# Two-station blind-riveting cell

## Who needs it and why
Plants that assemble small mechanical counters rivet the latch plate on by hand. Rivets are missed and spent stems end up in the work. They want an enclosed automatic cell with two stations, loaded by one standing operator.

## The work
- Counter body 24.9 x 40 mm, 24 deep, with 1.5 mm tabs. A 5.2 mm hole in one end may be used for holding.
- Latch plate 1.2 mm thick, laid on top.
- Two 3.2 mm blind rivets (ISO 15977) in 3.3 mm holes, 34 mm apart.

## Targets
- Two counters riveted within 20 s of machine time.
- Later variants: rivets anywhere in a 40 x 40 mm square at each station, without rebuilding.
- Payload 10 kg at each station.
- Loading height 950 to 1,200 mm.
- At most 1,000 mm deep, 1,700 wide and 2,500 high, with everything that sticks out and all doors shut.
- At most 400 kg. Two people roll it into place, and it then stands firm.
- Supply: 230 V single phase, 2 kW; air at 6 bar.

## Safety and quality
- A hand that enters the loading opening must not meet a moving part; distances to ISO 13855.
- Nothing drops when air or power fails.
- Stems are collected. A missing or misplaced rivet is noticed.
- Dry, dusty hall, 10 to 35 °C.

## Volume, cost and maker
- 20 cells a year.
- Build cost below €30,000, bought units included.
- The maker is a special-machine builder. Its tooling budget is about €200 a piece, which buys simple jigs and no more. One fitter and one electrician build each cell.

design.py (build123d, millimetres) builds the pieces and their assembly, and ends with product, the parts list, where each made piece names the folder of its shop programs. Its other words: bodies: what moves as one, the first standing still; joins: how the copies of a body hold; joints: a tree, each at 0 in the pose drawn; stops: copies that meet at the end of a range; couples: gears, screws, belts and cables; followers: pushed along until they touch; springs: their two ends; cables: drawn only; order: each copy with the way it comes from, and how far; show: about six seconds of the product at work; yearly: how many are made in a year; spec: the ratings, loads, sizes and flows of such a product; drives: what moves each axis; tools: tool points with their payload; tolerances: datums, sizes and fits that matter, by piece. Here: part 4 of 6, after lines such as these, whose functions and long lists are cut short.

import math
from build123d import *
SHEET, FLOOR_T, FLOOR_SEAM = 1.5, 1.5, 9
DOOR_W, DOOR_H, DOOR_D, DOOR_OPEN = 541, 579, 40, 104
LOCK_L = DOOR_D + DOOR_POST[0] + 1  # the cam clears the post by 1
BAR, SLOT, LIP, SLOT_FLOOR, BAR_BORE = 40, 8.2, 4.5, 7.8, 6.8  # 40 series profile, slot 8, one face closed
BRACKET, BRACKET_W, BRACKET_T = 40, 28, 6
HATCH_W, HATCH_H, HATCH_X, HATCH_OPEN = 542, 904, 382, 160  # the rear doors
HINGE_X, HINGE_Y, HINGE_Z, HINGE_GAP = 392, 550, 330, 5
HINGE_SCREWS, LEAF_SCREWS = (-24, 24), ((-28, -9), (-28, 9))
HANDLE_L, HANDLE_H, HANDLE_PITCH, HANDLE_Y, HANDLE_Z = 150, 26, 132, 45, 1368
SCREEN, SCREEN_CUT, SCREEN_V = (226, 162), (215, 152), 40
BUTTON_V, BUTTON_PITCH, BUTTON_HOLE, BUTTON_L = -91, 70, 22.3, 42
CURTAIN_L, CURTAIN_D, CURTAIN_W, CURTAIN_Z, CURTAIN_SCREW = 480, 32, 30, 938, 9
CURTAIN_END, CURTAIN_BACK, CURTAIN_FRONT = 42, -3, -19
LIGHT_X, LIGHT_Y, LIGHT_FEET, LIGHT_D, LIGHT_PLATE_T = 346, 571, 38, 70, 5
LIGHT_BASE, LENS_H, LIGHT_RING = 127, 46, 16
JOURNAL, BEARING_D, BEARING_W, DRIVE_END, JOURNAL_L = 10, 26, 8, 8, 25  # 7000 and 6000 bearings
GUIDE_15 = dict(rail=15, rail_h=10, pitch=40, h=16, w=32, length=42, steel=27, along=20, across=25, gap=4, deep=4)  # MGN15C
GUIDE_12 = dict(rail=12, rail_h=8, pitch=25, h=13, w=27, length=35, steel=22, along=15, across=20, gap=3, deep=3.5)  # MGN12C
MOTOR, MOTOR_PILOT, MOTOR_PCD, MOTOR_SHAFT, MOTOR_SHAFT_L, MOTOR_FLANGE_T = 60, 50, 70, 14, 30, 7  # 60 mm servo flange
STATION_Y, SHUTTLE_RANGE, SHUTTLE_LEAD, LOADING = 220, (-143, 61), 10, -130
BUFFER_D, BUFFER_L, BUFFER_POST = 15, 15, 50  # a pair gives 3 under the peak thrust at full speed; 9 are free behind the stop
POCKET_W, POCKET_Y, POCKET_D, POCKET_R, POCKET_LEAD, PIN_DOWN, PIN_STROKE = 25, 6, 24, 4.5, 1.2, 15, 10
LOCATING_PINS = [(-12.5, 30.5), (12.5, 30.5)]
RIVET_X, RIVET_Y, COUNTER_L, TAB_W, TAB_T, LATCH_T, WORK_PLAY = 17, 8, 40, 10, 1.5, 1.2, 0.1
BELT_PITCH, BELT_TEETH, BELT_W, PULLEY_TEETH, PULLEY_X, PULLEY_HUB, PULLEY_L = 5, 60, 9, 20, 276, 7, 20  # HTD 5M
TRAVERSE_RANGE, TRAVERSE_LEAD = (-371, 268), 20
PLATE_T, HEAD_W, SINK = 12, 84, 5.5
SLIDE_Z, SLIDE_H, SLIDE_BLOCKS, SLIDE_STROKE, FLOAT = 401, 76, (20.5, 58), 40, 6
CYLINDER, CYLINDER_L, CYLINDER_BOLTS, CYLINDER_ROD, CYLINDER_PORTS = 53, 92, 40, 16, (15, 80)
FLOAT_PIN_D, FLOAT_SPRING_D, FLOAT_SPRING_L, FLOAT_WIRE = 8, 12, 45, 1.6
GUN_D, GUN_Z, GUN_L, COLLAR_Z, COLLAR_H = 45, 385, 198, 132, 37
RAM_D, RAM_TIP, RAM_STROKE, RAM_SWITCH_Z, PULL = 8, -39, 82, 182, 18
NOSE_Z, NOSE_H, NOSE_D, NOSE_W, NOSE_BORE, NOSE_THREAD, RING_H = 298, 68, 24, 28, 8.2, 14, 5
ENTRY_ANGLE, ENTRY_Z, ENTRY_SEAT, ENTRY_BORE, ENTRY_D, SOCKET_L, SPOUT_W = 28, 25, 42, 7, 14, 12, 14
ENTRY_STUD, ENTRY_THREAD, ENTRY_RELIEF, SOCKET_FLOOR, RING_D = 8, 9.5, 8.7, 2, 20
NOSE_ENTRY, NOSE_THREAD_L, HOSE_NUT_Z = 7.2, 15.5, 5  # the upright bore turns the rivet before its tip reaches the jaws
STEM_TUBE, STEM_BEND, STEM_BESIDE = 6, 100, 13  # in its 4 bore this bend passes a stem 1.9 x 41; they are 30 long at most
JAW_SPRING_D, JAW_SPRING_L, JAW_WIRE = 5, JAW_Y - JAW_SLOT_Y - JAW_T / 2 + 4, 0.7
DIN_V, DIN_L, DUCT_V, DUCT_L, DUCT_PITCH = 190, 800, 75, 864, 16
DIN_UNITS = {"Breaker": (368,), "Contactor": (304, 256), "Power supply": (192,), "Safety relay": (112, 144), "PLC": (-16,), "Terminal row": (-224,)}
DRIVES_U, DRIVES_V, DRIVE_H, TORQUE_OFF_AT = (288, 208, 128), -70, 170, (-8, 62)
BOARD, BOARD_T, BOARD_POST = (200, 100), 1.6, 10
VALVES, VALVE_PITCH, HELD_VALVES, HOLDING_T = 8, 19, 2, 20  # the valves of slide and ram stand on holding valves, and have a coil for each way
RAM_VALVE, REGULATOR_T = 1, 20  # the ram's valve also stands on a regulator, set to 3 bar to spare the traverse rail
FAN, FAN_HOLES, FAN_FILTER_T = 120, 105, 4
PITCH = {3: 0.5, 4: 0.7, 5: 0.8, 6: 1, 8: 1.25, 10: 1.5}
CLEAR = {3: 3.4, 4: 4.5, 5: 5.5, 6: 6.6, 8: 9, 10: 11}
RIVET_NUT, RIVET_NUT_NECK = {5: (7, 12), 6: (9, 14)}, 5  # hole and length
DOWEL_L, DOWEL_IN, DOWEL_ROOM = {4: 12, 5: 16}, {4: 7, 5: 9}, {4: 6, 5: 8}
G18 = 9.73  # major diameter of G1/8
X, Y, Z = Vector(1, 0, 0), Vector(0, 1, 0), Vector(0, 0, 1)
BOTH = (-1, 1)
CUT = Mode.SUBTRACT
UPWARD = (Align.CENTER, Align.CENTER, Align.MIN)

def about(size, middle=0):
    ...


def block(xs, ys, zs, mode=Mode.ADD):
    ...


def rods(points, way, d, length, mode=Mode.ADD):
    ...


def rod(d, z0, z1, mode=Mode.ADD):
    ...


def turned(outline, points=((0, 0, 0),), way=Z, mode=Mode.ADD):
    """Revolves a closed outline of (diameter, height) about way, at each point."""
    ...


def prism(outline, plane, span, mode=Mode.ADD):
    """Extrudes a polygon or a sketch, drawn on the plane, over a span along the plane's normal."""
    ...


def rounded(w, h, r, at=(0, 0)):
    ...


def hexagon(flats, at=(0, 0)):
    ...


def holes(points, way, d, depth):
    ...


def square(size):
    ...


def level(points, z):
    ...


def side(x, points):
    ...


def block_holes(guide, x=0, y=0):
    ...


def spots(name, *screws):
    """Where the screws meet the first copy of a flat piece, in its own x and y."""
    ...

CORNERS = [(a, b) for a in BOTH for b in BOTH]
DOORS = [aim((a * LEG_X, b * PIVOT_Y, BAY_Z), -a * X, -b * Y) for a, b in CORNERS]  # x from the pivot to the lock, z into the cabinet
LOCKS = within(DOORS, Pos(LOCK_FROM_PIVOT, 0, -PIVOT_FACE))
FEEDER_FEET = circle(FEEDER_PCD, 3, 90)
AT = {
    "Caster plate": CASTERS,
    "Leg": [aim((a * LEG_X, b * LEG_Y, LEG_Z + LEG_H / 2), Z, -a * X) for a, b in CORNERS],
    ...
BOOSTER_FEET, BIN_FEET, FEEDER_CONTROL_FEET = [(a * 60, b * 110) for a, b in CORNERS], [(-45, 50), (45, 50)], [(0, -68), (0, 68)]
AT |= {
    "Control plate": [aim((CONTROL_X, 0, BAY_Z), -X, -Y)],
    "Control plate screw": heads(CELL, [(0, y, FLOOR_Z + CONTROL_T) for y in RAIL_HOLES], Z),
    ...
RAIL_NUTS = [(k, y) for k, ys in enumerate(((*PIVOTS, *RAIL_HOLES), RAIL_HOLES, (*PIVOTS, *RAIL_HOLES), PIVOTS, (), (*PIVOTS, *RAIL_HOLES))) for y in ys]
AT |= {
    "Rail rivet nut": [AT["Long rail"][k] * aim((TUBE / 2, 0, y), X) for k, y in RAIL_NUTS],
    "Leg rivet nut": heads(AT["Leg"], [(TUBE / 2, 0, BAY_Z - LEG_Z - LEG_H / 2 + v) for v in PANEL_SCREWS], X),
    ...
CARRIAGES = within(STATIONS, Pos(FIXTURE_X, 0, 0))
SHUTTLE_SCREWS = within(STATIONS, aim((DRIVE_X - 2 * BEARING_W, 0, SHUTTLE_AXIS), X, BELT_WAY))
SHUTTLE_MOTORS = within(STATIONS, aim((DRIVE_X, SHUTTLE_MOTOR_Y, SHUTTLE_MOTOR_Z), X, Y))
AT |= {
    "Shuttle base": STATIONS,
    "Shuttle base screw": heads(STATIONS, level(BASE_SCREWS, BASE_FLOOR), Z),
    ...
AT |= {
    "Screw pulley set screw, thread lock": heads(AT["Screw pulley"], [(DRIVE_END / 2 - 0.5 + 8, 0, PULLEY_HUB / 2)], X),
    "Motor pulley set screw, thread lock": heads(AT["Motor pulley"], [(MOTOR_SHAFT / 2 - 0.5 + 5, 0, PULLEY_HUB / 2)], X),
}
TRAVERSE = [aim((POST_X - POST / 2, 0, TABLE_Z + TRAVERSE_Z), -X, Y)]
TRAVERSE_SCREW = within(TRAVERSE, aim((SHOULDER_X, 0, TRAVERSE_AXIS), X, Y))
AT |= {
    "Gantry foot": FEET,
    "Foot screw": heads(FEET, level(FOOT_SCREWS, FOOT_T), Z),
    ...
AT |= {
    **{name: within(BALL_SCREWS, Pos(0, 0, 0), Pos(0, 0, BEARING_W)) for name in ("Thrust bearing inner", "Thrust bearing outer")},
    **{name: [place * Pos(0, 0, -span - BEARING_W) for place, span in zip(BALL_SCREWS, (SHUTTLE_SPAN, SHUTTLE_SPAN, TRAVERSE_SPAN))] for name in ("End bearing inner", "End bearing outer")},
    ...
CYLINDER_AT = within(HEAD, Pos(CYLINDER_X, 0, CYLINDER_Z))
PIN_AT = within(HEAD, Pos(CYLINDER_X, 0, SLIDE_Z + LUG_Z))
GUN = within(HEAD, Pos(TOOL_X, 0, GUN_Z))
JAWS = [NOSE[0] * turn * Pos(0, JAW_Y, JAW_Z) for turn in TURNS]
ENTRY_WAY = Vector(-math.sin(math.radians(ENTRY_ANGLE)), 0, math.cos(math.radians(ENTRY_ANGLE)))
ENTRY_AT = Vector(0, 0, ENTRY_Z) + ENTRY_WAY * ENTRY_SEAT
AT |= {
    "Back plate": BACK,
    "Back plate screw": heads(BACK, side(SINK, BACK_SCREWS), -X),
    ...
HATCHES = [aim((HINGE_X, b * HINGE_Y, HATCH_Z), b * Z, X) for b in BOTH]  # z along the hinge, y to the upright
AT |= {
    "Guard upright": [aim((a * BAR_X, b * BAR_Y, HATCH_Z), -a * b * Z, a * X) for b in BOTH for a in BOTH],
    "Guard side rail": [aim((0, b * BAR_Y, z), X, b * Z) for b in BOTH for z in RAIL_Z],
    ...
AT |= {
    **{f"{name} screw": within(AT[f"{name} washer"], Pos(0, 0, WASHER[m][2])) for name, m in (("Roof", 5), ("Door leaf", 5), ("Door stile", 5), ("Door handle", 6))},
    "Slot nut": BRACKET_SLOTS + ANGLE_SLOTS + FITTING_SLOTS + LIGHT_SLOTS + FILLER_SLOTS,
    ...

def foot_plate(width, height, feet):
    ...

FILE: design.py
def make_holding_valve():
    with BuildPart() as valve:  # two piloted check valves: with the coils off, both sides of the cylinder are shut in
        block(about(18), about(76), (26, 26 + HOLDING_T))
    return valve.part


def make_ram_regulator():
    with BuildPart() as regulator:
        block(about(18), about(60), (26, 26 + REGULATOR_T))
        rods([(0, -30, 26 + REGULATOR_T / 2)], -Y, 12, 50)  # its knob
    return regulator.part


def make_booster():
    with BuildPart() as booster:
        foot_plate(136, 240, BOOSTER_FEET)
        for v in (-90, 60):
            block(about(100), about(20, v), (3, 103))
        rods([(0, -80, 53)], Y, 90, 130)
        rods([(0, 70, 53)], Y, 40, 90)
        rods([(0, 160, 53)], Y, 14, 14)
        rods([(-38, y, z) for y in (-80,) for z in (15, 91)] + [(38, -80, z) for z in (15, 91)], Y, 8, 130)
    return booster.part


def make_oil_switch():
    with BuildPart() as switch:
        rods([(0, 135, 60)], Z, 20, 45)
        holes([(0, 70, 53)], Y, 40, 90)
    return switch.part


def make_stem_bin():
    with BuildPart() as bin_:
        block(about(106), (30, 60), (0, 3))
        holes(level(BIN_FEET, 0), Z, CLEAR[4], 3)
        block(about(70), (20, 60), (3, 80))
        turned([(0, 0), (76, 0), (76, 130), (0, 130), (0, 127), (70, 127), (70, 3), (0, 3)], [(0, 20, 44)], -Y)
        rods([(a * 18, 60, 55) for a in BOTH], Y, 13, 14)
    return bin_.part


def make_stem_sensor():
    with BuildPart() as sensor:
        block(about(18, 18), (74, 86), (46, 76))
        holes([(18, 74, 55)], Y, STEM_TUBE + 0.1, 12)
    return sensor.part


def make_feeder_controller():
    with BuildPart() as controller:
        foot_plate(76, 148, FEEDER_CONTROL_FEET)
        prism(rounded(76, 120, 4), Plane.XY, (3, 60))
        rods([(0, 20, 60)], Z, 20, 12)  # sets the amplitude
    return controller.part


def make_feeder_drive():
    with BuildPart() as drive:
        turned([(0, 15), (190, 15), (190, 50), (176, 56), (176, 120), (0, 120)])
        rods(level(FEEDER_FEET, 0), Z, 28, 15)
        holes(level(FEEDER_FEET, 0), Z, 6, 13)
        block((-80, -40), (60, 205), (20, 40))
        block((-75, -45), (175, 205), (40, 150))
    return drive.part


def make_feeder_bowl():
    with BuildPart() as bowl:
        turned([(0, 120), (160, 120), (160, 142), (180, 142), (180, 164), (200, 164), (200, 186), (220, 186), (220, 205), (217, 205), (217, 187.5), (197, 187.5), (197, 165.5),
                (177, 165.5), (177, 143.5), (157, 143.5), (157, 122), (0, 134)])
    return bowl.part


def make_feeder_separator():
    with BuildPart() as separator:
        block((-85, -35), (165, 215), (150, 190))
        block((-66, -54), (97, 165), (178, 190))
        block((-61.7, -58.3), (97, 185), (182, 190), CUT)
        rods([(-35, 190, 170)], X, 20, 50)
        rods([(-60, 200, 190)], Z, 16, 15)
    return separator.part


def make_track_sensor():
    with BuildPart() as sensor:
        block(about(24, -60), about(10, 125), (178, 204))
        block(about(12, -60), about(10, 125), (178, 204), CUT)
        block(about(24, -60), about(10, 125), (170, 178))
    return sensor.part


# ---------------------------------------------------------------- bought: controls

def make_din_rail():
    half = [(13.5, 0), (13.5, 6.5), (17.5, 6.5), (17.5, 7.5), (12.5, 7.5), (12.5, 1)]
    with BuildPart() as rail:  # EN 60715 TH35-7.5
        prism([*half, *[(-y, z) for y, z in reversed(half)]], Plane.YZ, about(DIN_L))
        holes(level(spots("DIN rail", "Duct screw")[:4], 0), Z, 5, 1)
    return rail.part


def make_wire_duct():
    with BuildPart() as duct:
        block(about(DUCT_L), about(40), (0, 58))
        block(about(DUCT_L), about(37), (1, 58), CUT)
        for b in BOTH:  # grooves for the lid
            block(about(DUCT_L), (b * 19.4, b * 20), (53, 55), CUT)
        with Locations((0, 0, 12)):
            with GridLocations(DUCT_PITCH, 0, DUCT_L // DUCT_PITCH - 1, 1):
                Box(8, 40, 46, align=UPWARD, mode=CUT)
        holes(level(spots("Wire duct", "Duct screw")[4:], 0), Z, 5, 1)
    return duct.part


def make_duct_lid():
    with BuildPart() as lid:
        block(about(DUCT_L), about(43), (53, 59.5))
        block(about(DUCT_L), about(40), (55, 58), CUT)
        block(about(DUCT_L), about(39), (53, 55), CUT)
    return lid.part


DIN_SIZES = {"Breaker": (36, 85, 76, 2), "Contactor": (45, 77, 93, 4), "Power supply": (40, 125, 120, 4), "Safety relay": (22.5, 99, 120, 3), "PLC": (220, 90, 90, 32), "Terminal row": (170, 48, 50, 32)}


def make_din_unit(name):
    width, height, depth, poles = DIN_SIZES[name]
    with BuildPart() as unit:
        block(about(width), about(height), (4, 0.7 * depth))
        block(about(width), about(0.55 * height), (4, depth))
        block(about(width), about(35), (6.5, 7.5), CUT)
        block(about(width), about(33.8), (4, 7.5), CUT)
        with Locations((0, 0, 0.7 * depth)):  # terminal screws
            with GridLocations(width / poles, 0.78 * height, poles, 2):
                Cylinder(2.2, 8, mode=CUT)
    return unit.part

def make_servo_drive():
    with BuildPart() as drive:
        foot_plate(44, DRIVE_H, [(0, b * (DRIVE_H / 2 - 5)) for b in BOTH])
        block(about(44), about(DRIVE_H - 22), (3, 135))
        for x in (-19, -14):  # cooling fins
            block(about(2.5, x), about(DRIVE_H), (6, 100), CUT)
        for v, length in ((50, 30), (8, 36), (-45, 20)):  # control, motor and encoder sockets
            block(about(16, 6), about(length, v), (135, 146))
        block(about(8, TORQUE_OFF_AT[0]), about(14, TORQUE_OFF_AT[1]), (135, 143))  # safe torque off
    return drive.part


def make_mains_filter():
    with BuildPart() as box:
        foot_plate(50, 102, [(0, b * 45) for b in BOTH])
        prism(rounded(50, 76, 4), Plane.XY, (3, 44))
    return box.part


def make_earth_bar():
    with BuildPart() as bar:
        foot_plate(14, 102, [(0, b * 45) for b in BOTH])
        block(about(12), about(76), (3, 14))
        rods([(0, v, 14) for v in range(-30, 31, 12)], Z, 7, 3)
    return bar.part


def make_isolator():
    with BuildPart() as switch:
        block(about(48), about(48), (SHEET, 60))
    return switch.part


def make_isolator_handle():
    with BuildPart() as handle:
        prism(rounded(64, 64, 6), Plane.XY, (-6, 0))
        rod(52, -16, -6)
        block(about(48), about(12), (-32, -16))
        rod(22, 0, SHEET)
    return handle.part


def make_fan_frame():
    with BuildPart() as frame:
        prism(rounded(FAN, FAN, 6), Plane.XY, (SHEET, SHEET + 25))
        rod(116, SHEET, SHEET + 25, CUT)
        rod(42, SHEET + 21, SHEET + 25)
        block(about(FAN), about(6), (SHEET + 22, SHEET + 25))
        holes(level(square(FAN_HOLES), SHEET), Z, CLEAR[4], 25)
    return frame.part


def make_fan_rotor():
    with BuildPart() as rotor:
        rod(42, SHEET + 3, SHEET + 21)
        for k in range(7):
            with Locations(Rot(0, 0, k * 360 / 7) * Pos(36, 0, SHEET + 12) * Rot(35, 0, 0)):
                Box(38, 22, 1.5)
    return rotor.part


def make_fan_filter():
    with BuildPart() as frame:
        prism(rounded(FAN, FAN, 6), Plane.XY, (-FAN_FILTER_T, 0))
        rod(112, -FAN_FILTER_T, 0, CUT)
        for rib in (-28, 0, 28):
            block(about(FAN), about(2, rib), (-FAN_FILTER_T, 1.5 - FAN_FILTER_T))
            block(about(2, rib), about(FAN), (-FAN_FILTER_T, 1.5 - FAN_FILTER_T))
        holes(level(square(FAN_HOLES), 0), -Z, CLEAR[4], FAN_FILTER_T)
    return frame.part


def make_bulkhead(thread, flats, bore):
    with BuildPart() as gland:
        prism(hexagon(flats), Plane.XY, (-6, 0))
        rod(thread, -24, 10)
        rod(bore, -24, 10, CUT)
    return gland.part


def make_touch_screen():
    with BuildPart() as screen:
        prism(rounded(*SCREEN, 5), Plane.XY, (-12, 0))
        block(about(SCREEN_CUT[0] - 1), about(SCREEN_CUT[1] - 1), (0, 34))
        block(about(154), about(90), (-12, -11), CUT)
    return screen.part


def make_touch_screen_glass():
    with BuildPart() as glass:
        block(about(154), about(90), (-11.8, -11))
    return glass.part


def make_touch_screen_clamp():
    with BuildPart() as clamp:
        block(about(SCREEN_CUT[0] + 8), about(SCREEN_CUT[1] + 8), (SHEET, 8))
        block(about(SCREEN_CUT[0] - 1), about(SCREEN_CUT[1] - 1), (SHEET, 8), CUT)
    return clamp.part


def make_button_bezel(height):
    with BuildPart() as bezel:
        turned([(0, BUTTON_L), (20, BUTTON_L), (20, 14), (22, 14), (22, 0), (29.5, 0), (29.5, 1.5 - height), (26.5, -height), (20, -height), (20, 0), (0, 0)])
    return bezel.part


def make_button_cap():
    with BuildPart() as cap:
        rod(20, -9, -3)
    return cap.part


def make_emergency_stop_head():
    with BuildPart() as head:
        turned([(0, -5), (20, -5), (20, -12), (25, -12), (25, -20), (36, -21), (38, -23), (38, -26), (33, -29), (0, -29.5)])
    return head.part


def make_curtain_housing():
    with BuildPart() as housing:
        block((CURTAIN_FRONT, CURTAIN_BACK), about(CURTAIN_W), (CURTAIN_END, CURTAIN_L - CURTAIN_END))
        for b in BOTH:
            block(about(2, -11), (b * (CURTAIN_W / 2 - 1.5), b * CURTAIN_W), (0, CURTAIN_L), CUT)
    return housing.part


def make_curtain_frame():
    with BuildPart() as frame:
        block((-CURTAIN_D, 0), about(CURTAIN_W), (0, CURTAIN_L))
        block((CURTAIN_FRONT, CURTAIN_BACK), about(CURTAIN_W), (CURTAIN_END, CURTAIN_L - CURTAIN_END), CUT)
        for z in (CURTAIN_SCREW, CURTAIN_L - CURTAIN_SCREW):
            block((-CURTAIN_D, CURTAIN_BACK), about(14), about(2 * CURTAIN_SCREW, z), CUT)
            holes([(0, 0, z)], -X, CLEAR[6], 3)
        rods([(-17, 11, 0)], -Z, 8, 25)
        for a, b in CORNERS:  # the end caps' recesses and screw heads
            block(about(10, -15), (b * (CURTAIN_W / 2 - 1), b * CURTAIN_W / 2), about(12, CURTAIN_L / 2 + a * 220), CUT)
            holes([(-15, b * CURTAIN_W / 2, CURTAIN_L / 2 + a * 205)], -b * Y, 5, 1.5)
    return frame.part


def make_curtain_window():
    with BuildPart() as window:
        block((CURTAIN_FRONT + 1, CURTAIN_BACK - 1), about(1), (CURTAIN_END, CURTAIN_L - CURTAIN_END))
    return window.part


def make_stack_light_base():
    with BuildPart() as base:
        turned([(20, 0), (LIGHT_D, 0), (LIGHT_D, 4), (26, 4), (26, 82), (LIGHT_D, 82), (LIGHT_D, LIGHT_BASE), (LIGHT_D - 6, LIGHT_BASE), (LIGHT_D - 6, 85), (20, 85)])
        holes(level(square(LIGHT_FEET), 0), Z, CLEAR[4], 4)
    return base.part


def make_stack_light_cap():
    foot = LIGHT_BASE + 3 * LENS_H + 2 * LIGHT_RING
    with BuildPart() as cap:
        turned([(0, foot + 42), (LIGHT_D - 6, foot + 42), (LIGHT_D - 6, foot), (LIGHT_D, foot), (LIGHT_D, foot + 45), (52, foot + 45), (52, foot + 53), (0, foot + 53)])
    return cap.part


# ---------------------------------------------------------------- the work

def make_counter():
    with BuildPart() as counter:
        prism(rounded(POCKET_W - WORK_PLAY, COUNTER_L, 5, (0, POCKET_Y)), Plane.XY, (-POCKET_D, 0))
        block(about(2 * RIVET_X + 8), about(TAB_W, RIVET_Y), (-TAB_T, 0))
        holes([(0, POCKET_Y - COUNTER_L / 2, -PIN_DOWN)], Y, 5.2, 5.2)  # the pin cylinder locks it down by this hole
        holes([(a * RIVET_X, RIVET_Y, 0) for a in BOTH], -Z, 3.3, TAB_T)
        block(about(14), (-7, -2), (-1, 0), CUT)
    return counter.part


def make_latch_plate():
    with BuildPart() as plate:
        prism(rounded(2 * RIVET_X + 8, 34, 2, (0, 18)), Plane.XY, (0, LATCH_T))
        holes([(a * RIVET_X, RIVET_Y, 0) for a in BOTH], Z, 3.3, LATCH_T)
        holes(level(LOCATING_PINS, 0), Z, 3.1, LATCH_T)
        prism(rounded(16, 9, 2, (0, 20)), Plane.XY, (0, LATCH_T), CUT)
    return plate.part


# ---------------------------------------------------------------- the parts list

SCREWS = {
    "Caster bolt": ("ISO4017", 8, 20), "Floor screw": ("ISO7380", 6, 16), "Panel screw": ("ISO7380", 5, 12), "Earth screw": ("ISO7380", 5, 12), "Lock cam screw, thread lock": ("ISO7380", 5, 8),
    "Table screw": ("ISO10642", 10, 30), "Control plate screw": ("ISO7380", 6, 20), "Ceiling screw": ("ISO7380", 6, 16), "Ceiling lip screw": ("ISO7380", 4, 8),
    "Board screw": ("ISO4762", 3, 6), "Duct screw": ("ISO7380", 4, 6),
    "Drive screw": ("ISO7380", 4, 8), "Air set screw": ("ISO7380", 4, 8), "Feeder screw, thread lock": ("ISO4762", 6, 16), "Fan screw": ("ISO7380", 4, 35),
    "Shuttle base screw": ("ISO10642", 5, 16), "Shuttle rail screw": ("ISO4762", 3, 12), "Carriage screw": ("ISO4762", 3, 8),
    "Shuttle end screw": ("ISO4762", 4, 20), "Bearing block screw": ("ISO4762", 4, 25), "Motor plate screw": ("ISO4762", 4, 16),
    "Shuttle motor screw": ("ISO4762", 4, 20), "Shuttle cover screw": ("ISO7380", 3, 8), "Motor cover screw": ("ISO4762", 4, 12),
    "Jack screw": ("ISO4017", 4, 12), "Cable arm screw": ("ISO10642", 4, 16), "Fixture plate screw": ("ISO4762", 5, 16), "Fixture block screw": ("ISO4762", 5, 16), "Nest screw": ("ISO4762", 5, 20),
    "Screw pulley set screw, thread lock": ("ISO4026", 4, 8), "Motor pulley set screw, thread lock": ("ISO4026", 4, 5), "Foot screw": ("ISO4762", 8, 25),
    "Chain screw": ("ISO10642", 3, 10), "Traverse body screw": ("ISO10642", 5, 12), "Traverse rail screw": ("ISO4762", 3, 10), "Slider screw": ("ISO4762", 3, 25), "Plug screw": ("ISO10642", 4, 12),
    "Motor mount screw": ("ISO4762", 4, 12), "Traverse motor screw": ("ISO4762", 4, 16), "Traverse cover screw": ("ISO7380", 3, 8), "Ball nut screw": ("ISO4762", 4, 20),
    "Back plate screw": ("ISO4762", 5, 16), "Tube guide screw, thread lock": ("ISO4762", 4, 10), "Gusset screw": ("ISO4762", 5, 16), "Shelf screw": ("ISO4762", 5, 16),
    "Float sensor screw": ("ISO4762", 3, 10), "Head rail screw": ("ISO4762", 3, 10), "Slide plate screw": ("ISO4762", 3, 8), "Cylinder screw": ("ISO4762", 5, 90), "Float screw, thread lock": ("ISO4762", 4, 10),
    "Tool plate screw": ("ISO4762", 5, 16), "Gun clamp screw": ("ISO4762", 5, 16), "Pinch screw": ("ISO4762", 4, 25), "Rivet sensor screw": ("ISO4762", 3, 12),
    "Guard end screw": ("ISO4762", 8, 45), "Door leaf screw": ("ISO7380", 5, 14), "Door handle screw": ("ISO7380", 6, 30), "Door stile screw": ("ISO7380", 5, 20),
    "Strip screw": ("ISO7380", 6, 12), "Box screw": ("ISO7380", 5, 12),
    "Box lid screw": ("ISO7380", 4, 8), "Bracket screw": ("ISO4762", 6, 16), "Table bracket screw": ("ISO4762", 6, 20), "Fitting screw": ("ISO7380", 6, 12),
    "Roof screw": ("ISO7380", 5, 14), "Light plate screw": ("ISO10642", 6, 16), "Light screw": ("ISO7380", 4, 8),
}
GREEN, WHITE = "#cddfc0 paint", "#f4f2ee paint"
HEAD_GREEN, LAVENDER, PROFILE, SATIN, ANODISED_RED, ANODISED_BLACK = (f"{colour} anodised aluminium" for colour in ("#bfdcc0", "#bdbdff", "#dce8f0", "#f0ece8", "#c0282d", "#202020"))
BLACK, GREY, STEEL, RED = "black plastic", "#c4c4c4 plastic", "steel", "#c0282d plastic"
MILD, SHEET_STEEL, ALLOY, EXTRUDED = "mild steel S235", "steel DC01", "aluminium 6061-T6", "aluminium 6063-T6"


def made(material, finish, *names, **words):
    return {name: {"folder": name.lower().replace(" ", "_"), "material": material, "finish": finish, **words} for name in names}


def unit(sold_as, material, parts, **words):
    """A bought unit. Each part has its finish, its grams and its threads, if any."""
    return {name: {"bought": sold_as, "material": material, "finish": finish, "grams": grams, **({"threads": sum(threads, [])} if threads else {}), **words}
            for name, (finish, grams, *threads) in parts.items()}


def female(d, points, way, depth, pitch=None):
    return [{"male": False, "d": d, "pitch": pitch or PITCH[d], "from": list(point), "to": list(Vector(point) + way * depth)} for point in points]


def male(d, z0, z1, pitch=None):
    return [{"male": True, "d": d, "pitch": pitch or PITCH[d], "from": [0, 0, z0], "to": [0, 0, z1]}]


def bored(d, z0, z1, pitch=None):
    return female(d, [(0, 0, z0)], Z, z1 - z0, pitch)


def block_threads(guide):
    return female(3, level(block_holes(guide), guide["h"]), -Z, guide["deep"])


SCREW_THREAD = male(JOURNAL, 2 * BEARING_W, JOURNAL_L, 1)
SENSOR = "inductive proximity sensor M8 x 1, 2 mm on all metals, PNP, 24 V 15 mA"
PIECES = {
    **made(MILD, GREEN, "Caster plate", "Leg", "Side rail", "Long rail", "Door post", "Feeder bearer", "Top pad"),
    **made(SHEET_STEEL, GREEN, "Front floor", "Rear floor", "Near side panel", "Far side panel", "Cabinet door"),
    **made("galvanised steel DX51D", "zinc steel", "Control plate", "Ceiling"),
    **made(MILD, "zinc steel", "Box stiffener"),
    **made("FR4", "green plastic", "Wiring board"),
    **made(ALLOY, SATIN, "Table", "Carriage", "Shuttle end plate", "Bearing block", "Motor plate", "Traverse end block", "Bearing housing", "Motor mount", "Slider"),
    **made(ALLOY, SATIN, "Shuttle base", "Traverse body"),
    **made("stainless steel 304", "stainless steel", "Shuttle cover", "Traverse cover", "Tube guide"),
    **made("PA12", "#ece8e4 plastic", "Motor cover"),
    **made(ALLOY, HEAD_GREEN, "Cable arm", "Back plate", "Gusset", "Cylinder shelf", "Slide plate", "Tool plate", "Gun clamp"),
    **made(ALLOY, LAVENDER, "Fixture plate", "Fixture block"),
    **made("steel C45", "#8c8c90 steel", "Nest"),
    **made(MILD, WHITE, "Gantry foot", "Gantry post", "Gantry beam"),
    **made(SHEET_STEEL, WHITE, "Tube tray", "Operator box", "Box lid"),
    **made("stainless steel 303", "stainless steel", "Float pin"),
    **made("stainless steel 303", "stainless steel", "Entry tube", threads=male(10, -2, -8, 1) + male(ENTRY_D, HOSE_NUT_Z - 2, SOCKET_L, 1)),
    **made("spring steel", STEEL, "Float spring", "Jaw spring"),
    **made(ALLOY, ANODISED_RED, "Nose lock ring"),
    **made("alloy steel 42CrMo4", "#77787c steel", "Nose body", threads=female(10, [ENTRY_AT], -ENTRY_WAY, ENTRY_THREAD, 1)),
    **made("tool steel O1", "blackened steel", "Nose jaw"),
    **made(EXTRUDED, PROFILE, "Guard upright", "Guard side rail", "Guard long rail", "Door stile"),
    **made("aluminium 5052-H32", PROFILE, "Sill strip", "Header strip"),
    **made("PC", "clear", "Side pane", "Front pane", "Roof pane", "Guard door"),
    **made(ALLOY, "black paint", "Box bracket"),
    **made(ALLOY, ANODISED_BLACK, "Light plate"),
    **{name: {"bought": f"{standard} M{m}x{length}"} for name, (standard, m, length) in SCREWS.items()},
    "Motor nut": {"bought": "ISO4032 M4"},
    "Fan nut": {"bought": "ISO4032 M4"},
    "Chain nut": {"bought": "ISO4032 M3"},
    "Jack nut": {"bought": "ISO4035 M4"},
    "Roof washer": {"bought": "ISO7089 M5"},
    "Door leaf washer": {"bought": "ISO7089 M5"},
    "Door stile washer": {"bought": "ISO7089 M5"},
    "Door handle washer": {"bought": "ISO7089 M6"},
    **{name: {"bought": f"ISO2338 5x{DOWEL_L[5]}"} for name in ("Fixture dowel", "Block dowel", "Nest dowel", "Foot dowel")},
    **{name: {"bought": f"ISO2338 4x{DOWEL_L[4]}"} for name in ("Base dowel", "Beam dowel", "Slider dowel", "Slide dowel", "Clamp dowel")},
    "Jaw pin": {"bought": "ISO2338 3x24"},

    **unit("levelling swivel castor, 120 high, 500 kg", "aluminium", {
        "Caster swivel": ("zinc steel", 520), "Caster body": ("#a8a8a8 paint", 900), "Caster handwheel": ("#303030 plastic", 60), "Caster pad": ("black rubber", 220), "Caster wheel": (BLACK, 80)}),
    **unit("rivet nut M6, flush head", STEEL, {"Rail rivet nut": ("zinc steel", 4, bored(6, -RIVET_NUT[6][1], -RIVET_NUT_NECK))}, set=True),
    **unit("rivet nut M5, flush head", STEEL, {"Leg rivet nut": ("zinc steel", 2, bored(5, -RIVET_NUT[5][1], -RIVET_NUT_NECK))}, set=True),
    **unit("earth weld stud M5 x 12 with wide flange, nut and ring lugs", STEEL, {"Earth stud": ("zinc steel", 5)}),
    **unit("toothed ring lug M5 for an earth wire", "copper", {"Earth lug": ("nickel", 0.7)}),
    **unit("nylon washer 8.3 x 16 x 4", "PA6", {"Door washer": ("white plastic", 1)}),
    **unit("shoulder screw 8 x 10, M6, with a locking patch", STEEL, {"Door pivot": ("blackened steel", 11, male(6, 0, -11))}),
    **unit("quarter-turn lock M19, long housing", "zinc", {"Lock housing": ("chrome", 50, male(19, 0, LOCK_L - 1, 1)), "Lock plug": ("chrome", 35, bored(5, LOCK_L - 7, LOCK_L + 3))}),
    **unit("lock housing nut M19 x 1", STEEL, {"Lock nut": ("zinc steel", 7, bored(19, SHEET, SHEET + 4, 1))}),
    **unit("lock cam 46 long, 8 square", STEEL, {"Lock cam": ("zinc steel", 17)}),
    **unit("open cable grommet 50", "rubber", {"Table grommet": ("black rubber", 10)}),
    **unit("membrane cable entry grommet 50, IP54, for 12 cables", "rubber", {"Near cable entry": ("#909498 rubber", 14)}),
    **unit("membrane cable entry grommet 50, IP54, for 20 cables", "rubber", {"Far cable entry": ("#909498 rubber", 14)}),
    **unit("membrane cable entry grommet 32, IP54, for 6 cables", "rubber", {"Wall cable entry": ("#909498 rubber", 7)}),
    **unit("shim ring DIN 988, 6 x 12 x 1", STEEL, {"Panel shim": (STEEL, 0.7)}),
    **unit("DIN rail TH35-7.5, 800 long", STEEL, {"DIN rail": ("zinc steel", 280)}),
    **unit("slotted wire duct 40 x 60", "PVC", {"Wire duct": (GREY, 260)}),
    **unit("wire duct lid 40", "PVC", {"Duct lid": (GREY, 90)}),
    **unit("circuit breaker 2-pole C10, 230 V", "PA6", {"Breaker": (GREY, 220)}),
    **unit("contactor 3-pole 12 A, coil 24 V 3 W", "PA6", {"Contactor": (GREY, 360)}),
    **unit("DIN rail power supply 230 V to 24 V 5 A 120 W", "aluminium", {"Power supply": ("aluminium", 600)}),
    **unit("safety relay, two channels, 24 V 3 W", "PA6", {"Safety relay": ("#e8c820 plastic", 200)}),
    **unit("PLC 24 V 10 W, 32 inputs, 24 outputs in three groups with their own supply, 3 pulse axes", "ABS", {"PLC": ("#4a5058 plastic", 550)}),
    **unit("row of 32 feed-through terminals 2.5 mm2", "PA6", {"Terminal row": (GREY, 200)}),
    **unit("AC servo drive 230 V 400 W, 2.8 A, 10 A peak, with safe torque off and dynamic braking", "aluminium", {"Servo drive": ("#303438 plastic", 850)}),
    **unit("mains filter 250 V 10 A", STEEL, {"Mains filter": ("zinc steel", 300)}),
    **unit("earth bar, 6 ways", "brass", {"Earth bar": ("brass", 110)}),
    **unit("hexagon standoff M3 x 10, male and female", "brass", {"Board standoff": ("brass", 2, male(3, 0, -5), bored(3, BOARD_POST - 7, BOARD_POST))}),
    **unit("air service unit G1/4 with shut-off, filter-regulator, pressure switch and soft-start dump valve 24 V 2 W", "aluminium", {"Air unit": (GREY, 1300)}),
    **unit("valve terminal, 8 solenoid valves 24 V 1.5 W, two of them 5/3 with two coils, on piloted check valves, and one of these on a pressure regulator too", "aluminium", {
        "Valve manifold": ("aluminium", 520), "Solenoid valve": (GREY, 110), "Return solenoid": (GREY, 30), "Holding valve": ("aluminium", 70), "Ram regulator": ("aluminium", 70)}),
    **unit("air-over-oil booster, 1 to 30, for a rivet gun, with pressure switch 24 V", "aluminium", {"Booster": ("aluminium", 4500), "Oil switch": ("nickel", 60)}),
    **unit("mandrel collector with vacuum ejector and ring sensor 24 V", "PC", {"Stem bin": ("#9aa4ac plastic", 450), "Stem sensor": (BLACK, 12)}),
    **unit("controller for a bowl feeder, 230 V 3 A, in its own IP54 housing", "aluminium", {"Feeder controller": ("#5a6a80 paint", 600)}),
    **unit("vibratory bowl feeder 220 with track-full sensor and blow-feed separator, 230 V 60 W", STEEL, {
        "Feeder drive": ("#5a6a80 paint", 14000, female(6, level(FEEDER_FEET, 0), Z, 13)), "Feeder bowl": ("stainless steel", 1500), "Feeder separator": ("aluminium", 500),
        "Track sensor": (BLACK, 10)}),
    **unit("main isolator switch 2-pole 20 A, 22 mm", "PA6", {"Isolator": (BLACK, 110), "Isolator handle": (RED, 50)}),
    **unit("fan 120 x 25, 24 V 3 W", "PBT-GF30", {"Fan frame": (BLACK, 100), "Fan rotor": (BLACK, 50)}),
    **unit("dust filter 120 with its mat", "PA6", {"Fan filter": (BLACK, 25)}),
    **unit("cable gland M20 x 1.5", "PA6", {"Mains gland": (GREY, 12, male(20, 0, 10, 1.5))}),
    **unit("gland nut M20 x 1.5", "PA6", {"Mains gland nut": (GREY, 2, bored(20, SHEET, SHEET + 5, 1.5))}),
    **unit("push-in bulkhead union for 8 mm tube, M16 x 1", "brass", {"Air inlet": ("nickel", 35, male(16, 0, 10, 1))}),
    **unit("bulkhead nut M16 x 1", "brass", {"Air inlet nut": ("nickel", 8, bored(16, SHEET, SHEET + 5, 1))}),

    **unit("profile rail MGN15, 360 long", STEEL, {"Shuttle rail": (STEEL, 380)}),
    **unit("profile rail MGN15, 780 long", STEEL, {"Traverse rail": (STEEL, 830)}),
    **unit("profile rail MGN12, 120 long", STEEL, {"Head rail": (STEEL, 78)}),
    **unit("ball guide block MGN15C", STEEL, {name: (STEEL, 59, block_threads(GUIDE_15)) for name in ("Shuttle block", "Traverse block")}),
    **unit("ball guide block MGN12C", STEEL, {"Head block": (STEEL, 32, block_threads(GUIDE_12)), "Head block seals": (RED, 2)}),
    **unit("polyurethane buffer 15 x 15, 90 Shore A, stud M4", "TPU", {"Shuttle buffer": ("black rubber", 6, male(4, 0, -6))}),
    **unit("hexagon standoff M4 x 50, male and female", STEEL, {"Buffer post": ("zinc steel", 21, male(4, 0, -8), bored(4, BUFFER_POST - 10, BUFFER_POST))}),
    **unit("locating pin 3 m6 x 10 with a taper nose, hardened", STEEL, {"Locating pin": (STEEL, 0.5)}),
    **unit("rubber buffer 8 x 8, stud M3", "rubber", {"Traverse buffer": ("black rubber", 1, male(3, 0, -5))}),
    **unit(SENSOR + ", short", "brass", {"Shuttle sensor": ("nickel", 12, male(8, 0, -5, 1))}),
    **unit(SENSOR + ", long", "brass", {"Traverse sensor": ("nickel", 14, male(8, 0, -11, 1))}),
    **unit(SENSOR, "brass", {"Part sensor": ("nickel", 13, male(8, 0, -8, 1))}),
    **unit("ball screw 16 x 10 with machined ends and flanged nut", STEEL, {"Shuttle ball screw": (STEEL, 680, SCREW_THREAD), "Shuttle ball nut": (STEEL, 170)}),
    **unit("ball screw 16 x 20 with machined ends and flanged nut", STEEL, {"Traverse ball screw": (STEEL, 1250, SCREW_THREAD), "Traverse ball nut": (STEEL, 170)}),
    **unit("angular contact ball bearing 7000, 10 x 26 x 8", STEEL, {"Thrust bearing inner": (STEEL, 6), "Thrust bearing outer": (STEEL, 14)}),
    **unit("shim ring DIN 988, 19 x 26 x 0.5", STEEL, {"Bearing shim": (STEEL, 1)}),
    **unit("BEARING 6000", STEEL, {"End bearing inner": (STEEL, 6), "End bearing outer": (STEEL, 13)}),
    **unit("bearing lock nut M10 x 1", STEEL, {"Bearing lock nut": ("blackened steel", 8, bored(JOURNAL, 0, 8, 1))}),
    **unit("AC servo motor 60 mm, 200 W, 0.64 N m, 3000 rpm, 23-bit absolute encoder", "aluminium", {
        "Shuttle motor": ("#202020 paint", 520), "Shuttle encoder": (BLACK, 70), "Shuttle rotor": (STEEL, 210)}),
    **unit("AC servo motor 60 mm, 400 W, 1.27 N m, 3000 rpm, 23-bit absolute encoder", "aluminium", {
        "Traverse motor": ("#202020 paint", 760), "Traverse encoder": (BLACK, 70), "Traverse rotor": (STEEL, 370)}),
    **unit("timing pulley HTD 5M, 20 teeth, one flange, bore 8", "aluminium", {"Screw pulley": ("aluminium", 32, female(4, [(DRIVE_END / 2, 0, PULLEY_HUB / 2)], X, 7.5))}),
    **unit("timing pulley HTD 5M, 20 teeth, one flange, bore 14", "aluminium", {"Motor pulley": ("aluminium", 26, female(4, [(MOTOR_SHAFT / 2, 0, PULLEY_HUB / 2)], X, 4.5))}),
    **unit("timing belt HTD 300-5M-9", "rubber", {"Timing belt": ("black rubber", 11)}),
    **unit("disc coupling 28 x 32, clamp hubs 8 and 14", "aluminium", {"Coupling": ("aluminium", 45)}),
    **unit("energy chain 20 x 25, radius 48, 480 long, with separators, shelves and two end brackets", "PA6-GF30", {"Chain end": (BLACK, 110)}),
    **unit("miniature air cylinder with a threaded body, bore 10, stroke 10, spring return, with reed switch 24 V", "brass", {
        "Pin cylinder": ("nickel", 28, male(15, 0, -12, 1.5)), "Pin cylinder rod": (STEEL, 6), "Pin switch": (BLACK, 1)}),
    **unit("mechanical counter, the work", "zinc", {"Counter": ("#8c8c90 steel", 60)}, prop=True),
    **unit("latch plate, the work", STEEL, {"Latch plate": ("zinc steel", 12)}, prop=True),

    **unit("compact air cylinder, bore 40, adjustable stroke 40, with two reed switches 24 V", "aluminium", {
        "Slide cylinder": ("#dfe6f2 paint", 430, female(G18, [(CYLINDER / 2, 0, CYLINDER_PORTS[0])], -X, 5, 0.907), female(G18, [(0, CYLINDER / 2, CYLINDER_PORTS[1])], -Y, 5, 0.907)),
        "Cylinder rod": ("chrome", 330, bored(8, -PLATE_T, 2)), "Stroke nut": ("aluminium", 30), "Stroke lock nut": ("zinc steel", 17), "Reed switch": (BLACK, 1)}),
    **unit("one-way flow control elbow G1/8 for 6 mm tube", "PBT-GF30", {"Speed controller": (RED, 20, male(G18, 0, -4.5, 0.907))}),
    **unit("one-way flow control elbow M5 for 4 mm tube", "brass", {"Gun throttle": ("nickel", 7, male(5, 0, -3))}),
    **unit("wrapped bush 8 x 10 x 12, PTFE-lined", "bronze", {"Float bush": ("bronze", 3)}),
    **unit("large washer ISO 7093 M4", STEEL, {"Float washer": ("zinc steel", 1)}),
    **unit("blind rivet gun for machine mounting, 45 mm body, air ram and hydraulic pulling cylinder, 5 kN, with two reed switches 24 V", STEEL, {
        "Gun barrel": ("#c8c8c4 paint", 620, male(NOSE_THREAD, -14, -33, 1)), "Gun collar": ("#c4dede paint", 90, female(5, [(-26, 0, COLLAR_Z + 11)], X, 3.2)),
        "Gun ram": (STEEL, 330), "Gun puller": (STEEL, 130), "Ram switch": (BLACK, 2)}),
    **unit("fibre-optic rivet sensor on a bracket, 24 V 30 mA", "aluminium", {"Rivet sensor": ("#606468 paint", 18)}),
    **unit("flat inductive proximity sensor on a bracket, 2 mm on all metals, PNP, 24 V 15 mA", "PBT-GF30", {"Float sensor": (BLACK, 6)}),
    **unit("nylon feed hose 10 x 7", "PA12", {"Feed hose": ("#5858b0 plastic", 7)}),
    **unit("knurled hose clamp nut M14 x 1 with clamping ring, for a 10 mm hose", "brass", {"Hose nut": ("nickel", 9, bored(ENTRY_D, HOSE_NUT_Z, SOCKET_L, 1))}),
    **unit("full-bore union with two clamp collets, for a 10 mm hose", "PA12", {"Hose coupling": ("#5858b0 plastic", 3)}),
    **unit("stand-off twin clip for hoses of 10 and 6 mm, M6", "PA6", {"Hose clip": (GREY, 9)}),

    **unit("glazing gasket for slot 8, side frame", "rubber EPDM", {"Side gasket": ("#c8d0d8 rubber", 60)}),
    **unit("glazing gasket for slot 8, front frame", "rubber EPDM", {"Front gasket": ("#c8d0d8 rubber", 55)}),
    **unit("die-cast corner bracket 40 x 40 x 28", "aluminium", {name: ("aluminium", 40) for name in ("Corner bracket", "Table bracket")}),
    **unit("fastening block 28 x 28 x 30 for slot 8, with an M5 nut", "PA6-GF30", {"Roof block": (GREY, 24, female(5, [(0, BRACKET_W / 2, 20)], -Y, 8.5))}),
    **unit("hammer nut M6 for slot 8", STEEL, {"Slot nut": ("zinc steel", 4, bored(6, -LIP - 5, 2.2 - LIP))}),
    **unit("inset hinge for a panel in a 40 profile frame", "zinc", {
        "Hinge frame leaf": ("black paint", 55), "Hinge door leaf": ("black paint", 45, female(5, side(HATCH_X - HINGE_X, LEAF_SCREWS), X, 5))}),
    **unit("bow handle 132, M6", "aluminium", {"Door handle": (WHITE, 110, female(6, [(a * HANDLE_PITCH / 2, 0, 0) for a in BOTH], Z, 12))}),
    **unit("coded magnetic safety switch with 30 N latching, 24 V", "PA6", {"Door switch": (GREY, 45)}),
    **unit("coded magnet for a safety switch", "PA6", {"Door magnet": (GREY, 5)}),
    **unit("open cable grommet 16", "rubber", {"Box grommet": ("black rubber", 1)}),
    **unit("open cable grommet 16, for a 5 mm wall", "rubber", {"Pane grommet": ("black rubber", 1)}),
    **unit("open cable grommet 8", "rubber", {"Sill grommet": ("black rubber", 0.4)}),
    **unit("hexagon standoff M4 x 97, female", "aluminium", {"Box standoff": ("aluminium", 11, bored(4, 0, 10), bored(4, 87, 97))}),
    **unit("7 inch touch screen 24 V 7 W", "ABS", {"Touch screen": ("#d0d0d0 plastic", 750), "Touch screen glass": ("#101418 plastic", 60)}),
    **unit("clamp frame of a 7 inch touch panel", STEEL, {"Touch screen clamp": ("zinc steel", 90)}),
    **unit("emergency stop button 22 mm, mushroom 38, 2 normally closed contacts 24 V 3 A", "PA6", {"Emergency stop body": (BLACK, 25, male(22, 0, 14, 1)), "Emergency stop head": ("#701820 plastic", 15)}),
    **unit("flush push button 22 mm, 24 V 3 A", "PA6", {"Push button body": (BLACK, 18, male(22, 0, 14, 1)), "Start button": ("green plastic", 2), "Reset button": ("blue plastic", 2)}),
    **unit("mounting nut M22 x 1", "PA6", {"Mounting nut": (BLACK, 2, bored(22, SHEET, 9, 1))}),
    **unit("safety light curtain type 4, 480 long, resolution 25, 10 ms, 24 V 3 W", "aluminium", {"Curtain housing": ("#d8d488 paint", 280), "Curtain frame": (BLACK, 260), "Curtain window": ("#401010 plastic", 8)}),
    **unit("stack light 70, three LED tiers and buzzer, 24 V 5 W", "PC", {
        "Stack light base": ("#a4acb8 plastic", 240), "Stack light cap": ("#a4acb8 plastic", 70), "Stack light ring": ("#a4acb8 plastic", 20),
        "Yellow lamp": ("#c4c484 plastic", 45), "Green lamp": ("#78b0a0 plastic", 45), "Red lamp": ("#b07080 plastic", 45)}),
}


def copies(piece, name):
    return [place * piece for place in AT[name]]


def every(*names):
    return [f"{name}-{k + 1}" for name in names for k in range(len(AT[name]))]


def share(k, parts, *names):
    """The k-th of so many equal shares of the copies of each name."""
    return [copy for name in names for copy in every(name)[k * len(AT[name]) // parts:(k + 1) * len(AT[name]) // parts]]


def place_of(copy):
    name, number = copy.rsplit("-", 1)
    return AT[name][int(number) - 1]


def z_of(place):
    return [round(c, 6) for c in Plane(place).z_dir]


def origin_of(place):
    return [round(c, 4) for c in place.position]


# ---------------------------------------------------------------- what moves

SIDES = ("near", "far")
DOOR_NAMES = [f"{face} {hand} door" for face in ("front", "rear") for hand in SIDES]
SPINNING = ("Thrust bearing inner", "End bearing inner", "Bearing lock nut")
BODIES = {
    "frame": every("Leg"),
    "traverse": every("Slider", "Slider screw", "Traverse block", "Traverse ball nut", "Back plate", "Back plate screw", "Tube guide", "Tube guide screw, thread lock", "Gusset", "Gusset screw",
                      "Cylinder shelf", "Shelf screw", "Head rail", "Head rail screw", "Slide cylinder", "Cylinder screw", "Reed switch", "Speed controller", "Slider dowel", "Float sensor", "Float sensor screw")
    + share(2, 3, "Ball nut screw") + share(1, 2, "Chain end", "Chain screw", "Chain nut"),
    "traverse screw": every("Traverse ball screw", "Coupling", "Traverse rotor") + share(2, 3, *SPINNING),
    "head rod": every("Cylinder rod", "Stroke nut", "Stroke lock nut", "Float pin", "Float washer", "Float screw, thread lock"),
    "tool": every("Slide plate", "Slide plate screw", "Head block", "Head block seals", "Float bush", "Tool plate", "Tool plate screw", "Gun clamp", "Gun clamp screw", "Pinch screw",
                  "Gun barrel", "Gun collar", "Gun throttle", "Nose lock ring", "Nose body", "Jaw pin", "Rivet sensor", "Rivet sensor screw", "Entry tube", "Hose nut", "Feed hose", "Hose coupling",
                  "Slide dowel", "Clamp dowel", "Ram switch"),
    "ram": every("Gun ram"),
    "puller": every("Gun puller"),
}
JOINTS = [
    {"name": "traverse", "type": "slide", "on": "frame", "moves": "traverse", "at": origin_of(TRAVERSE[0]), "axis": [0, 1, 0], "range": list(TRAVERSE_RANGE)},
    {"name": "traverse screw", "type": "hinge", "on": "frame", "moves": "traverse screw", "at": origin_of(TRAVERSE_SCREW[0]), "axis": [0, 1, 0]},
    {"name": "head slide", "type": "slide", "on": "traverse", "moves": "head rod", "at": origin_of(CYLINDER_AT[0]), "axis": [0, 0, -1], "range": [0, SLIDE_STROKE]},
    {"name": "float", "type": "slide", "on": "head rod", "moves": "tool", "at": origin_of(PIN_AT[0]), "axis": [0, 0, 1], "range": [0, FLOAT]},
    {"name": "ram", "type": "slide", "on": "tool", "moves": "ram", "at": origin_of(GUN[0]), "axis": [0, 0, -1], "range": [0, RAM_STROKE]},
    {"name": "pull", "type": "slide", "on": "ram", "moves": "puller", "at": origin_of(GUN[0]), "axis": [0, 0, 1], "range": [0, PULL]},
]
DRIVES = [
    {"joint": "traverse", "by": ["Traverse motor-1", "Traverse rotor-1"], "rated": 360, "peak": 1080, "speed": 500},
    {"joint": "head slide", "by": ["Slide cylinder-1", "Cylinder rod-1"], "rated": 530, "peak": 530, "speed": 200},
    {"joint": "ram", "by": ["Gun barrel-1", "Gun ram-1"], "rated": 300, "peak": 300, "speed": 200},
    {"joint": "pull", "by": ["Gun ram-1", "Gun puller-1"], "rated": 5000, "peak": 5000, "speed": 20},
]
COUPLES = [{"follows": "traverse screw", "drive": "traverse", "ratio": -360 / TRAVERSE_LEAD, "between": ["Traverse ball screw-1", "Traverse ball nut-1"], "unit": True}]
STOPS = [{"joint": "traverse", "at": TRAVERSE_RANGE[0], "between": ["Slider-1", "Traverse buffer-1"]}, {"joint": "traverse", "at": TRAVERSE_RANGE[1], "between": ["Traverse ball nut-1", "Traverse buffer-3"]},
         {"joint": "head slide", "at": SLIDE_STROKE, "between": ["Stroke nut-1", "Slide cylinder-1"]}, {"joint": "float", "at": 0, "between": ["Slide plate-1", "Float washer-1"]},
         {"joint": "float", "at": FLOAT, "between": ["Slide plate-1", "Float pin-1"]}]
FOLLOWERS = []
SPRINGS = [{"copy": "Float spring-1", "from": ["tool", origin_of(AT["Float spring"][0])], "to": ["head rod", origin_of(AT["Float spring"][0] * Pos(0, 0, FLOAT_SPRING_L))]}]
for k, (hand, b) in enumerate(zip(SIDES, BOTH)):
    n = k + 1
    BODIES |= {
        f"{hand} shuttle": share(k, 2, "Carriage", "Carriage screw", "Shuttle block", "Shuttle ball nut", "Cable arm", "Cable arm screw", "Fixture dowel", "Fixture plate", "Fixture plate screw",
                                 "Fixture block", "Fixture block screw", "Block dowel", "Nest dowel", "Nest", "Nest screw", "Locating pin", "Pin cylinder", "Pin switch", "Part sensor", "Counter", "Latch plate")
        + share(k, 3, "Ball nut screw"),
        f"{hand} screw": share(k, 2, "Shuttle ball screw", "Screw pulley", "Screw pulley set screw, thread lock") + share(k, 3, *SPINNING),
        f"{hand} rotor": share(k, 2, "Shuttle rotor", "Motor pulley", "Motor pulley set screw, thread lock"),
        f"{hand} pin": share(k, 2, "Pin cylinder rod"),
        f"jaw {n}": share(k, 2, "Nose jaw"),
        f"{hand} guard door": share(k, 2, "Guard door", "Hinge door leaf", "Door leaf washer", "Door leaf screw", "Door handle", "Door handle washer", "Door handle screw", "Door magnet",
                                    "Door stile", "Door stile washer", "Door stile screw"),
    }
    JOINTS += [
        {"name": f"{hand} shuttle", "type": "slide", "on": "frame", "moves": f"{hand} shuttle", "at": origin_of(CARRIAGES[k]), "axis": [1, 0, 0], "range": list(SHUTTLE_RANGE)},
        {"name": f"{hand} screw", "type": "hinge", "on": "frame", "moves": f"{hand} screw", "at": origin_of(SHUTTLE_SCREWS[k]), "axis": [1, 0, 0]},
        {"name": f"{hand} rotor", "type": "hinge", "on": "frame", "moves": f"{hand} rotor", "at": origin_of(SHUTTLE_MOTORS[k]), "axis": [1, 0, 0]},
        {"name": f"{hand} pin", "type": "slide", "on": f"{hand} shuttle", "moves": f"{hand} pin", "at": origin_of(AT["Pin cylinder"][k]), "axis": [0, 1, 0], "range": [0, PIN_STROKE]},
        {"name": f"jaw {n}", "type": "hinge", "on": "tool", "moves": f"jaw {n}", "at": origin_of(JAWS[k]), "axis": [-b, 0, 0], "range": [0, 9]},
        {"name": f"{hand} guard door", "type": "hinge", "on": "frame", "moves": f"{hand} guard door", "at": origin_of(HATCHES[k]), "axis": [0, 0, b], "range": [0, HATCH_OPEN],
         "holds_by": [f"Door magnet-{2 * k + 1}", f"Door switch-{2 * k + 1}"]},
    ]
    DRIVES += [{"joint": f"{hand} shuttle", "by": [f"Shuttle motor-{n}", f"Shuttle rotor-{n}"], "rated": 350, "peak": 1050, "speed": 300},
               {"joint": f"{hand} pin", "by": [f"Pin cylinder-{n}", f"Pin cylinder rod-{n}"], "rated": 33, "peak": 33, "speed": 100}]
    COUPLES += [{"follows": f"{hand} screw", "drive": f"{hand} shuttle", "ratio": -360 / SHUTTLE_LEAD, "between": [f"Shuttle ball screw-{n}", f"Shuttle ball nut-{n}"], "unit": True},
                {"follows": f"{hand} rotor", "drive": f"{hand} screw", "between": [f"Motor pulley-{n}", f"Screw pulley-{n}"], "belt": f"Timing belt-{n}"}]
    STOPS += [{"joint": f"{hand} shuttle", "at": end, "between": [f"Carriage-{n}", f"Shuttle buffer-{4 * k + first}"]} for end, first in zip(SHUTTLE_RANGE, (1, 3))]
    STOPS += [{"joint": f"{hand} guard door", "at": 0, "between": [f"Door magnet-{m}", f"Door switch-{m}"]} for m in (2 * k + 1, 2 * k + 2)]
    STOPS += [{"joint": f"jaw {n}", "at": 0, "between": [f"Nose jaw-{n}", "Nose body-1"]}]
    FOLLOWERS += [{"joint": f"jaw {n}", "between": [f"Nose jaw-{n}", "Gun ram-1"], "toward": -1}]
    SPRINGS += [{"copy": f"Jaw spring-{n}", "from": ["tool", origin_of(AT["Jaw spring"][k])], "to": [f"jaw {n}", origin_of(AT["Jaw spring"][k] * Pos(0, 0, JAW_SPRING_L))]}]

for k, (door, (a, b)) in enumerate(zip(DOOR_NAMES, CORNERS)):
    BODIES |= {door: [*share(k, 4, "Cabinet door", "Lock housing", "Lock nut"), f"Earth stud-{k + 5}"], f"{door} lock": share(k, 4, "Lock plug", "Lock cam", "Lock cam screw, thread lock")}
    JOINTS += [{"name": door, "type": "hinge", "on": "frame", "moves": door, "at": origin_of(DOORS[k]), "axis": [0, 0, a * b], "range": [0, DOOR_OPEN], "after": {f"{door} lock": 90},
                "holds_by": "hand"},  # shut, its cam holds it; open, it stays where it is left on its upright pivots
               {"name": f"{door} lock", "type": "hinge", "on": door, "moves": f"{door} lock", "at": origin_of(LOCKS[k]), "axis": z_of(LOCKS[k]), "range": [0, 90], "holds_by": [f"Lock plug-{k + 1}", f"Lock housing-{k + 1}"]}]
    STOPS += [{"joint": door, "at": 0, "between": [f"Cabinet door-{k + 1}", f"Door post-{k // 2 + 1}"]}, {"joint": door, "at": DOOR_OPEN, "between": [f"Cabinet door-{k + 1}", f"Leg-{k + 1}"]}]


def pairs(how, first, second, *numbers):
    return [[f"{first}-{i}", f"{second}-{j}", how] for i, j in numbers]


def each(how, first, second):
    """Every copy of the first."""
    return [[copy, f"{second}-{k + 1}", how] for k in range(len(AT[second])) for copy in share(k, len(AT[second]), first)]


JOINS = [
    *each("weld", "Caster plate", "Leg"),
    *pairs("weld", "Side rail", "Leg", (1, 1), (1, 3), (2, 2), (2, 4), (3, 1), (3, 3), (4, 2), (4, 4)),
    *pairs("weld", "Long rail", "Leg", (1, 1), (1, 2), (3, 3), (3, 4), (4, 1), (4, 2), (6, 3), (6, 4)),
    *pairs("weld", "Long rail", "Side rail", (2, 1), (2, 2), (5, 3), (5, 4)),
    *pairs("weld", "Door post", "Long rail", (1, 1), (1, 4), (2, 3), (2, 6)),
    *pairs("weld", "Top pad", "Leg", (1, 4), (2, 2), (3, 1), (4, 3)),
    *pairs("weld", "Top pad", "Long rail", (5, 6), (6, 4)),
    *pairs("weld", "Feeder bearer", "Long rail", (1, 1), (1, 2), (2, 1), (2, 2)),
    *pairs("weld", "Earth stud", "Side rail", (1, 3), (2, 4)), *pairs("weld", "Earth stud", "Door post", (3, 2), (4, 2)),
    *pairs("weld", "Earth stud", "Cabinet door", (5, 1), (6, 2), (7, 3), (8, 4)),
    *pairs("weld", "Earth stud", "Near side panel", (9, 1)), *pairs("weld", "Earth stud", "Far side panel", (10, 1)), *pairs("weld", "Earth stud", "Front floor", (11, 1)),
    *pairs("crimp", "Rail rivet nut", "Long rail", *[(n + 1, k + 1) for n, (k, _) in enumerate(RAIL_NUTS)]), *each("crimp", "Leg rivet nut", "Leg"),  # upset by a pulling tool
    *each("weld", "Gantry post", "Gantry foot"), *each("weld", "Gantry post", "Gantry beam"), *each("weld", "Gantry post", "Tube tray"),
    *each("snap", "Table grommet", "Table"), *each("snap", "Box grommet", "Operator box"), *each("snap", "Duct lid", "Wire duct"),
    *each("snap", "Near cable entry", "Ceiling"), *each("snap", "Far cable entry", "Ceiling"), *each("snap", "Wall cable entry", "Control plate"),
    *each("snap", "Sill grommet", "Sill strip"), *each("snap", "Pane grommet", "Front pane"),
    *[join for name in DIN_UNITS for join in each("snap", name, "DIN rail")],
    *each("press", "Fixture dowel", "Carriage"), *each("press", "Locating pin", "Nest"), *each("press", "Jaw pin", "Nose body"), *each("press", "Float bush", "Slide plate"),
    *each("press", "Base dowel", "Shuttle base"), *each("press", "Block dowel", "Fixture block"), *each("press", "Nest dowel", "Fixture block"), *each("press", "Foot dowel", "Table"),
    *each("press", "Beam dowel", "Gantry beam"), *each("press", "Slider dowel", "Slider"), *each("press", "Slide dowel", "Slide plate"), *each("press", "Clamp dowel", "Gun clamp"),
    *pairs("press", "End bearing inner", "Shuttle ball screw", (1, 1), (2, 2)), *pairs("press", "End bearing inner", "Traverse ball screw", (3, 1)),
    *each("clamp", "Coupling", "Traverse ball screw"), *each("clamp", "Coupling", "Traverse rotor"), *each("clamp", "Gun clamp", "Gun barrel"),
    *each("clamp", "Touch screen clamp", "Touch screen"),
    *each("clamp", "Hose nut", "Feed hose"), *each("clamp", "Hose coupling", "Feed hose"), *each("glue", "Door magnet", "Guard door"),
    *each("rests", "Counter", "Nest"), *each("rests", "Latch plate", "Counter"),
]


# ---------------------------------------------------------------- order of assembly

def put(what, way, travel):
    return [{"put": every(what) if isinstance(what, str) else what, "from": list(way), "travel": travel}]


def along(what, travel, sign=1):
    """Each copy comes along its own z; those that come the same way share a step."""
    steps = {}
    for copy in every(what) if isinstance(what, str) else what:
        steps.setdefault(tuple(sign * c + 0 for c in z_of(place_of(copy))), []).append(copy)
    return [step for way, group in steps.items() for step in put(group, way, travel)]


def drive(*names):
    return [step for name in names for step in along(name, SCREWS[(name if isinstance(name, str) else name[0].rsplit("-", 1)[0])][2] + 20)]


def route(what, *moves):
    return [{"put": what, "path": [list(move) for move in moves]}]


def where(name, a, axis):
    """The copies that lie to this side of the cell's middle."""
    return [copy for copy in every(name) if a * place_of(copy).position.dot(axis) > 0]


def around(what, travel, *moves):
    """Each copy leaves along its own z, and then by these moves."""
    return [step for first in along(what, travel) for step in route(first["put"], Vector(first["from"]) * travel, *moves)]


def bench(name, first, steps, way, travel):
    return [{"group": name, "steps": [{"put": first}, *steps]}, *put(["@" + name], way, travel)]


def hammer(nuts):
    """A hammer nut drops through the slot and turns a quarter."""
    return [{"put": [nut], "from": z_of(place_of(nut)), "travel": 20, "turn": {"at": origin_of(place_of(nut)), "axis": z_of(place_of(nut)), "angle": 90}} for nut in nuts]


def some(name, *numbers):
    return [f"{name}-{n}" for n in numbers]


def bearings(k, parts, way):
    rings = [[f"Thrust bearing inner-{n}", f"Thrust bearing outer-{n}"] for n in range(2 * k + 1, 2 * (k + parts) + 1)]
    return [*put(every("Bearing shim")[k:k + parts], way, 60), *put(sum(rings[::2], []), way, 60), *put(sum(rings[1::2], []), way, 60), *put(every("Bearing lock nut")[k:k + parts], way, 40)]


CABINET_ORDER = [
    {"put": every("Leg")},
    *put(some("Side rail", 1, 3), -Y, 80), *put(some("Side rail", 2, 4), Y, 80),
    *around(every("Earth stud")[:2], 20, Z * 100),
    *put(some("Long rail", 1, 4), -X, 80), *put(some("Long rail", 3, 6), X, 80), *put(["Long rail-2"], -Z, 80), *put(["Long rail-5"], Z, 80),
    *put("Door post", Z, 700), *around(every("Earth stud")[2:4], 20, Z * 200), *put("Feeder bearer", -Z, 80), *put("Top pad", Z, 40), *put("Caster plate", -Z, 40),
    *around("Rail rivet nut", 30, Y * -15, X * 100, Y * -1150), *around("Leg rivet nut", 30, Y * -1250),
    *put(every("Caster swivel", "Caster body", "Caster handwheel", "Caster pad", "Caster wheel"), -Z, 40),
    *[step for a in BOTH for step in around([bolt for k in range(4) for bolt in share(2 * k + (a > 0), 8, "Caster bolt")], 25, a * X * 80)],
    {"group": "front floor", "steps": [{"put": ["Front floor-1"]}, *along(["Earth stud-11"], 20)]},
    *route(["Rear floor-1"], Z * 5, X * -60, Y * -1250), *route(["@front floor"], Z * 5, X * 60, Y * -1250), *drive("Floor screw"),
    *route(["Ceiling-1"], Z * -10, X * -60, Y * -1250), *drive("Ceiling screw"),
    *bench("control plate", ["Control plate-1"], [
        *put(every("Wall cable entry", "DIN rail", "Wire duct", "Servo drive", "Mains filter", "Earth bar", "Board standoff"), X, 40), *drive("Duct screw", "Drive screw"),
        *put("Wiring board", X, 40), *drive("Board screw")], -Y, 1250),
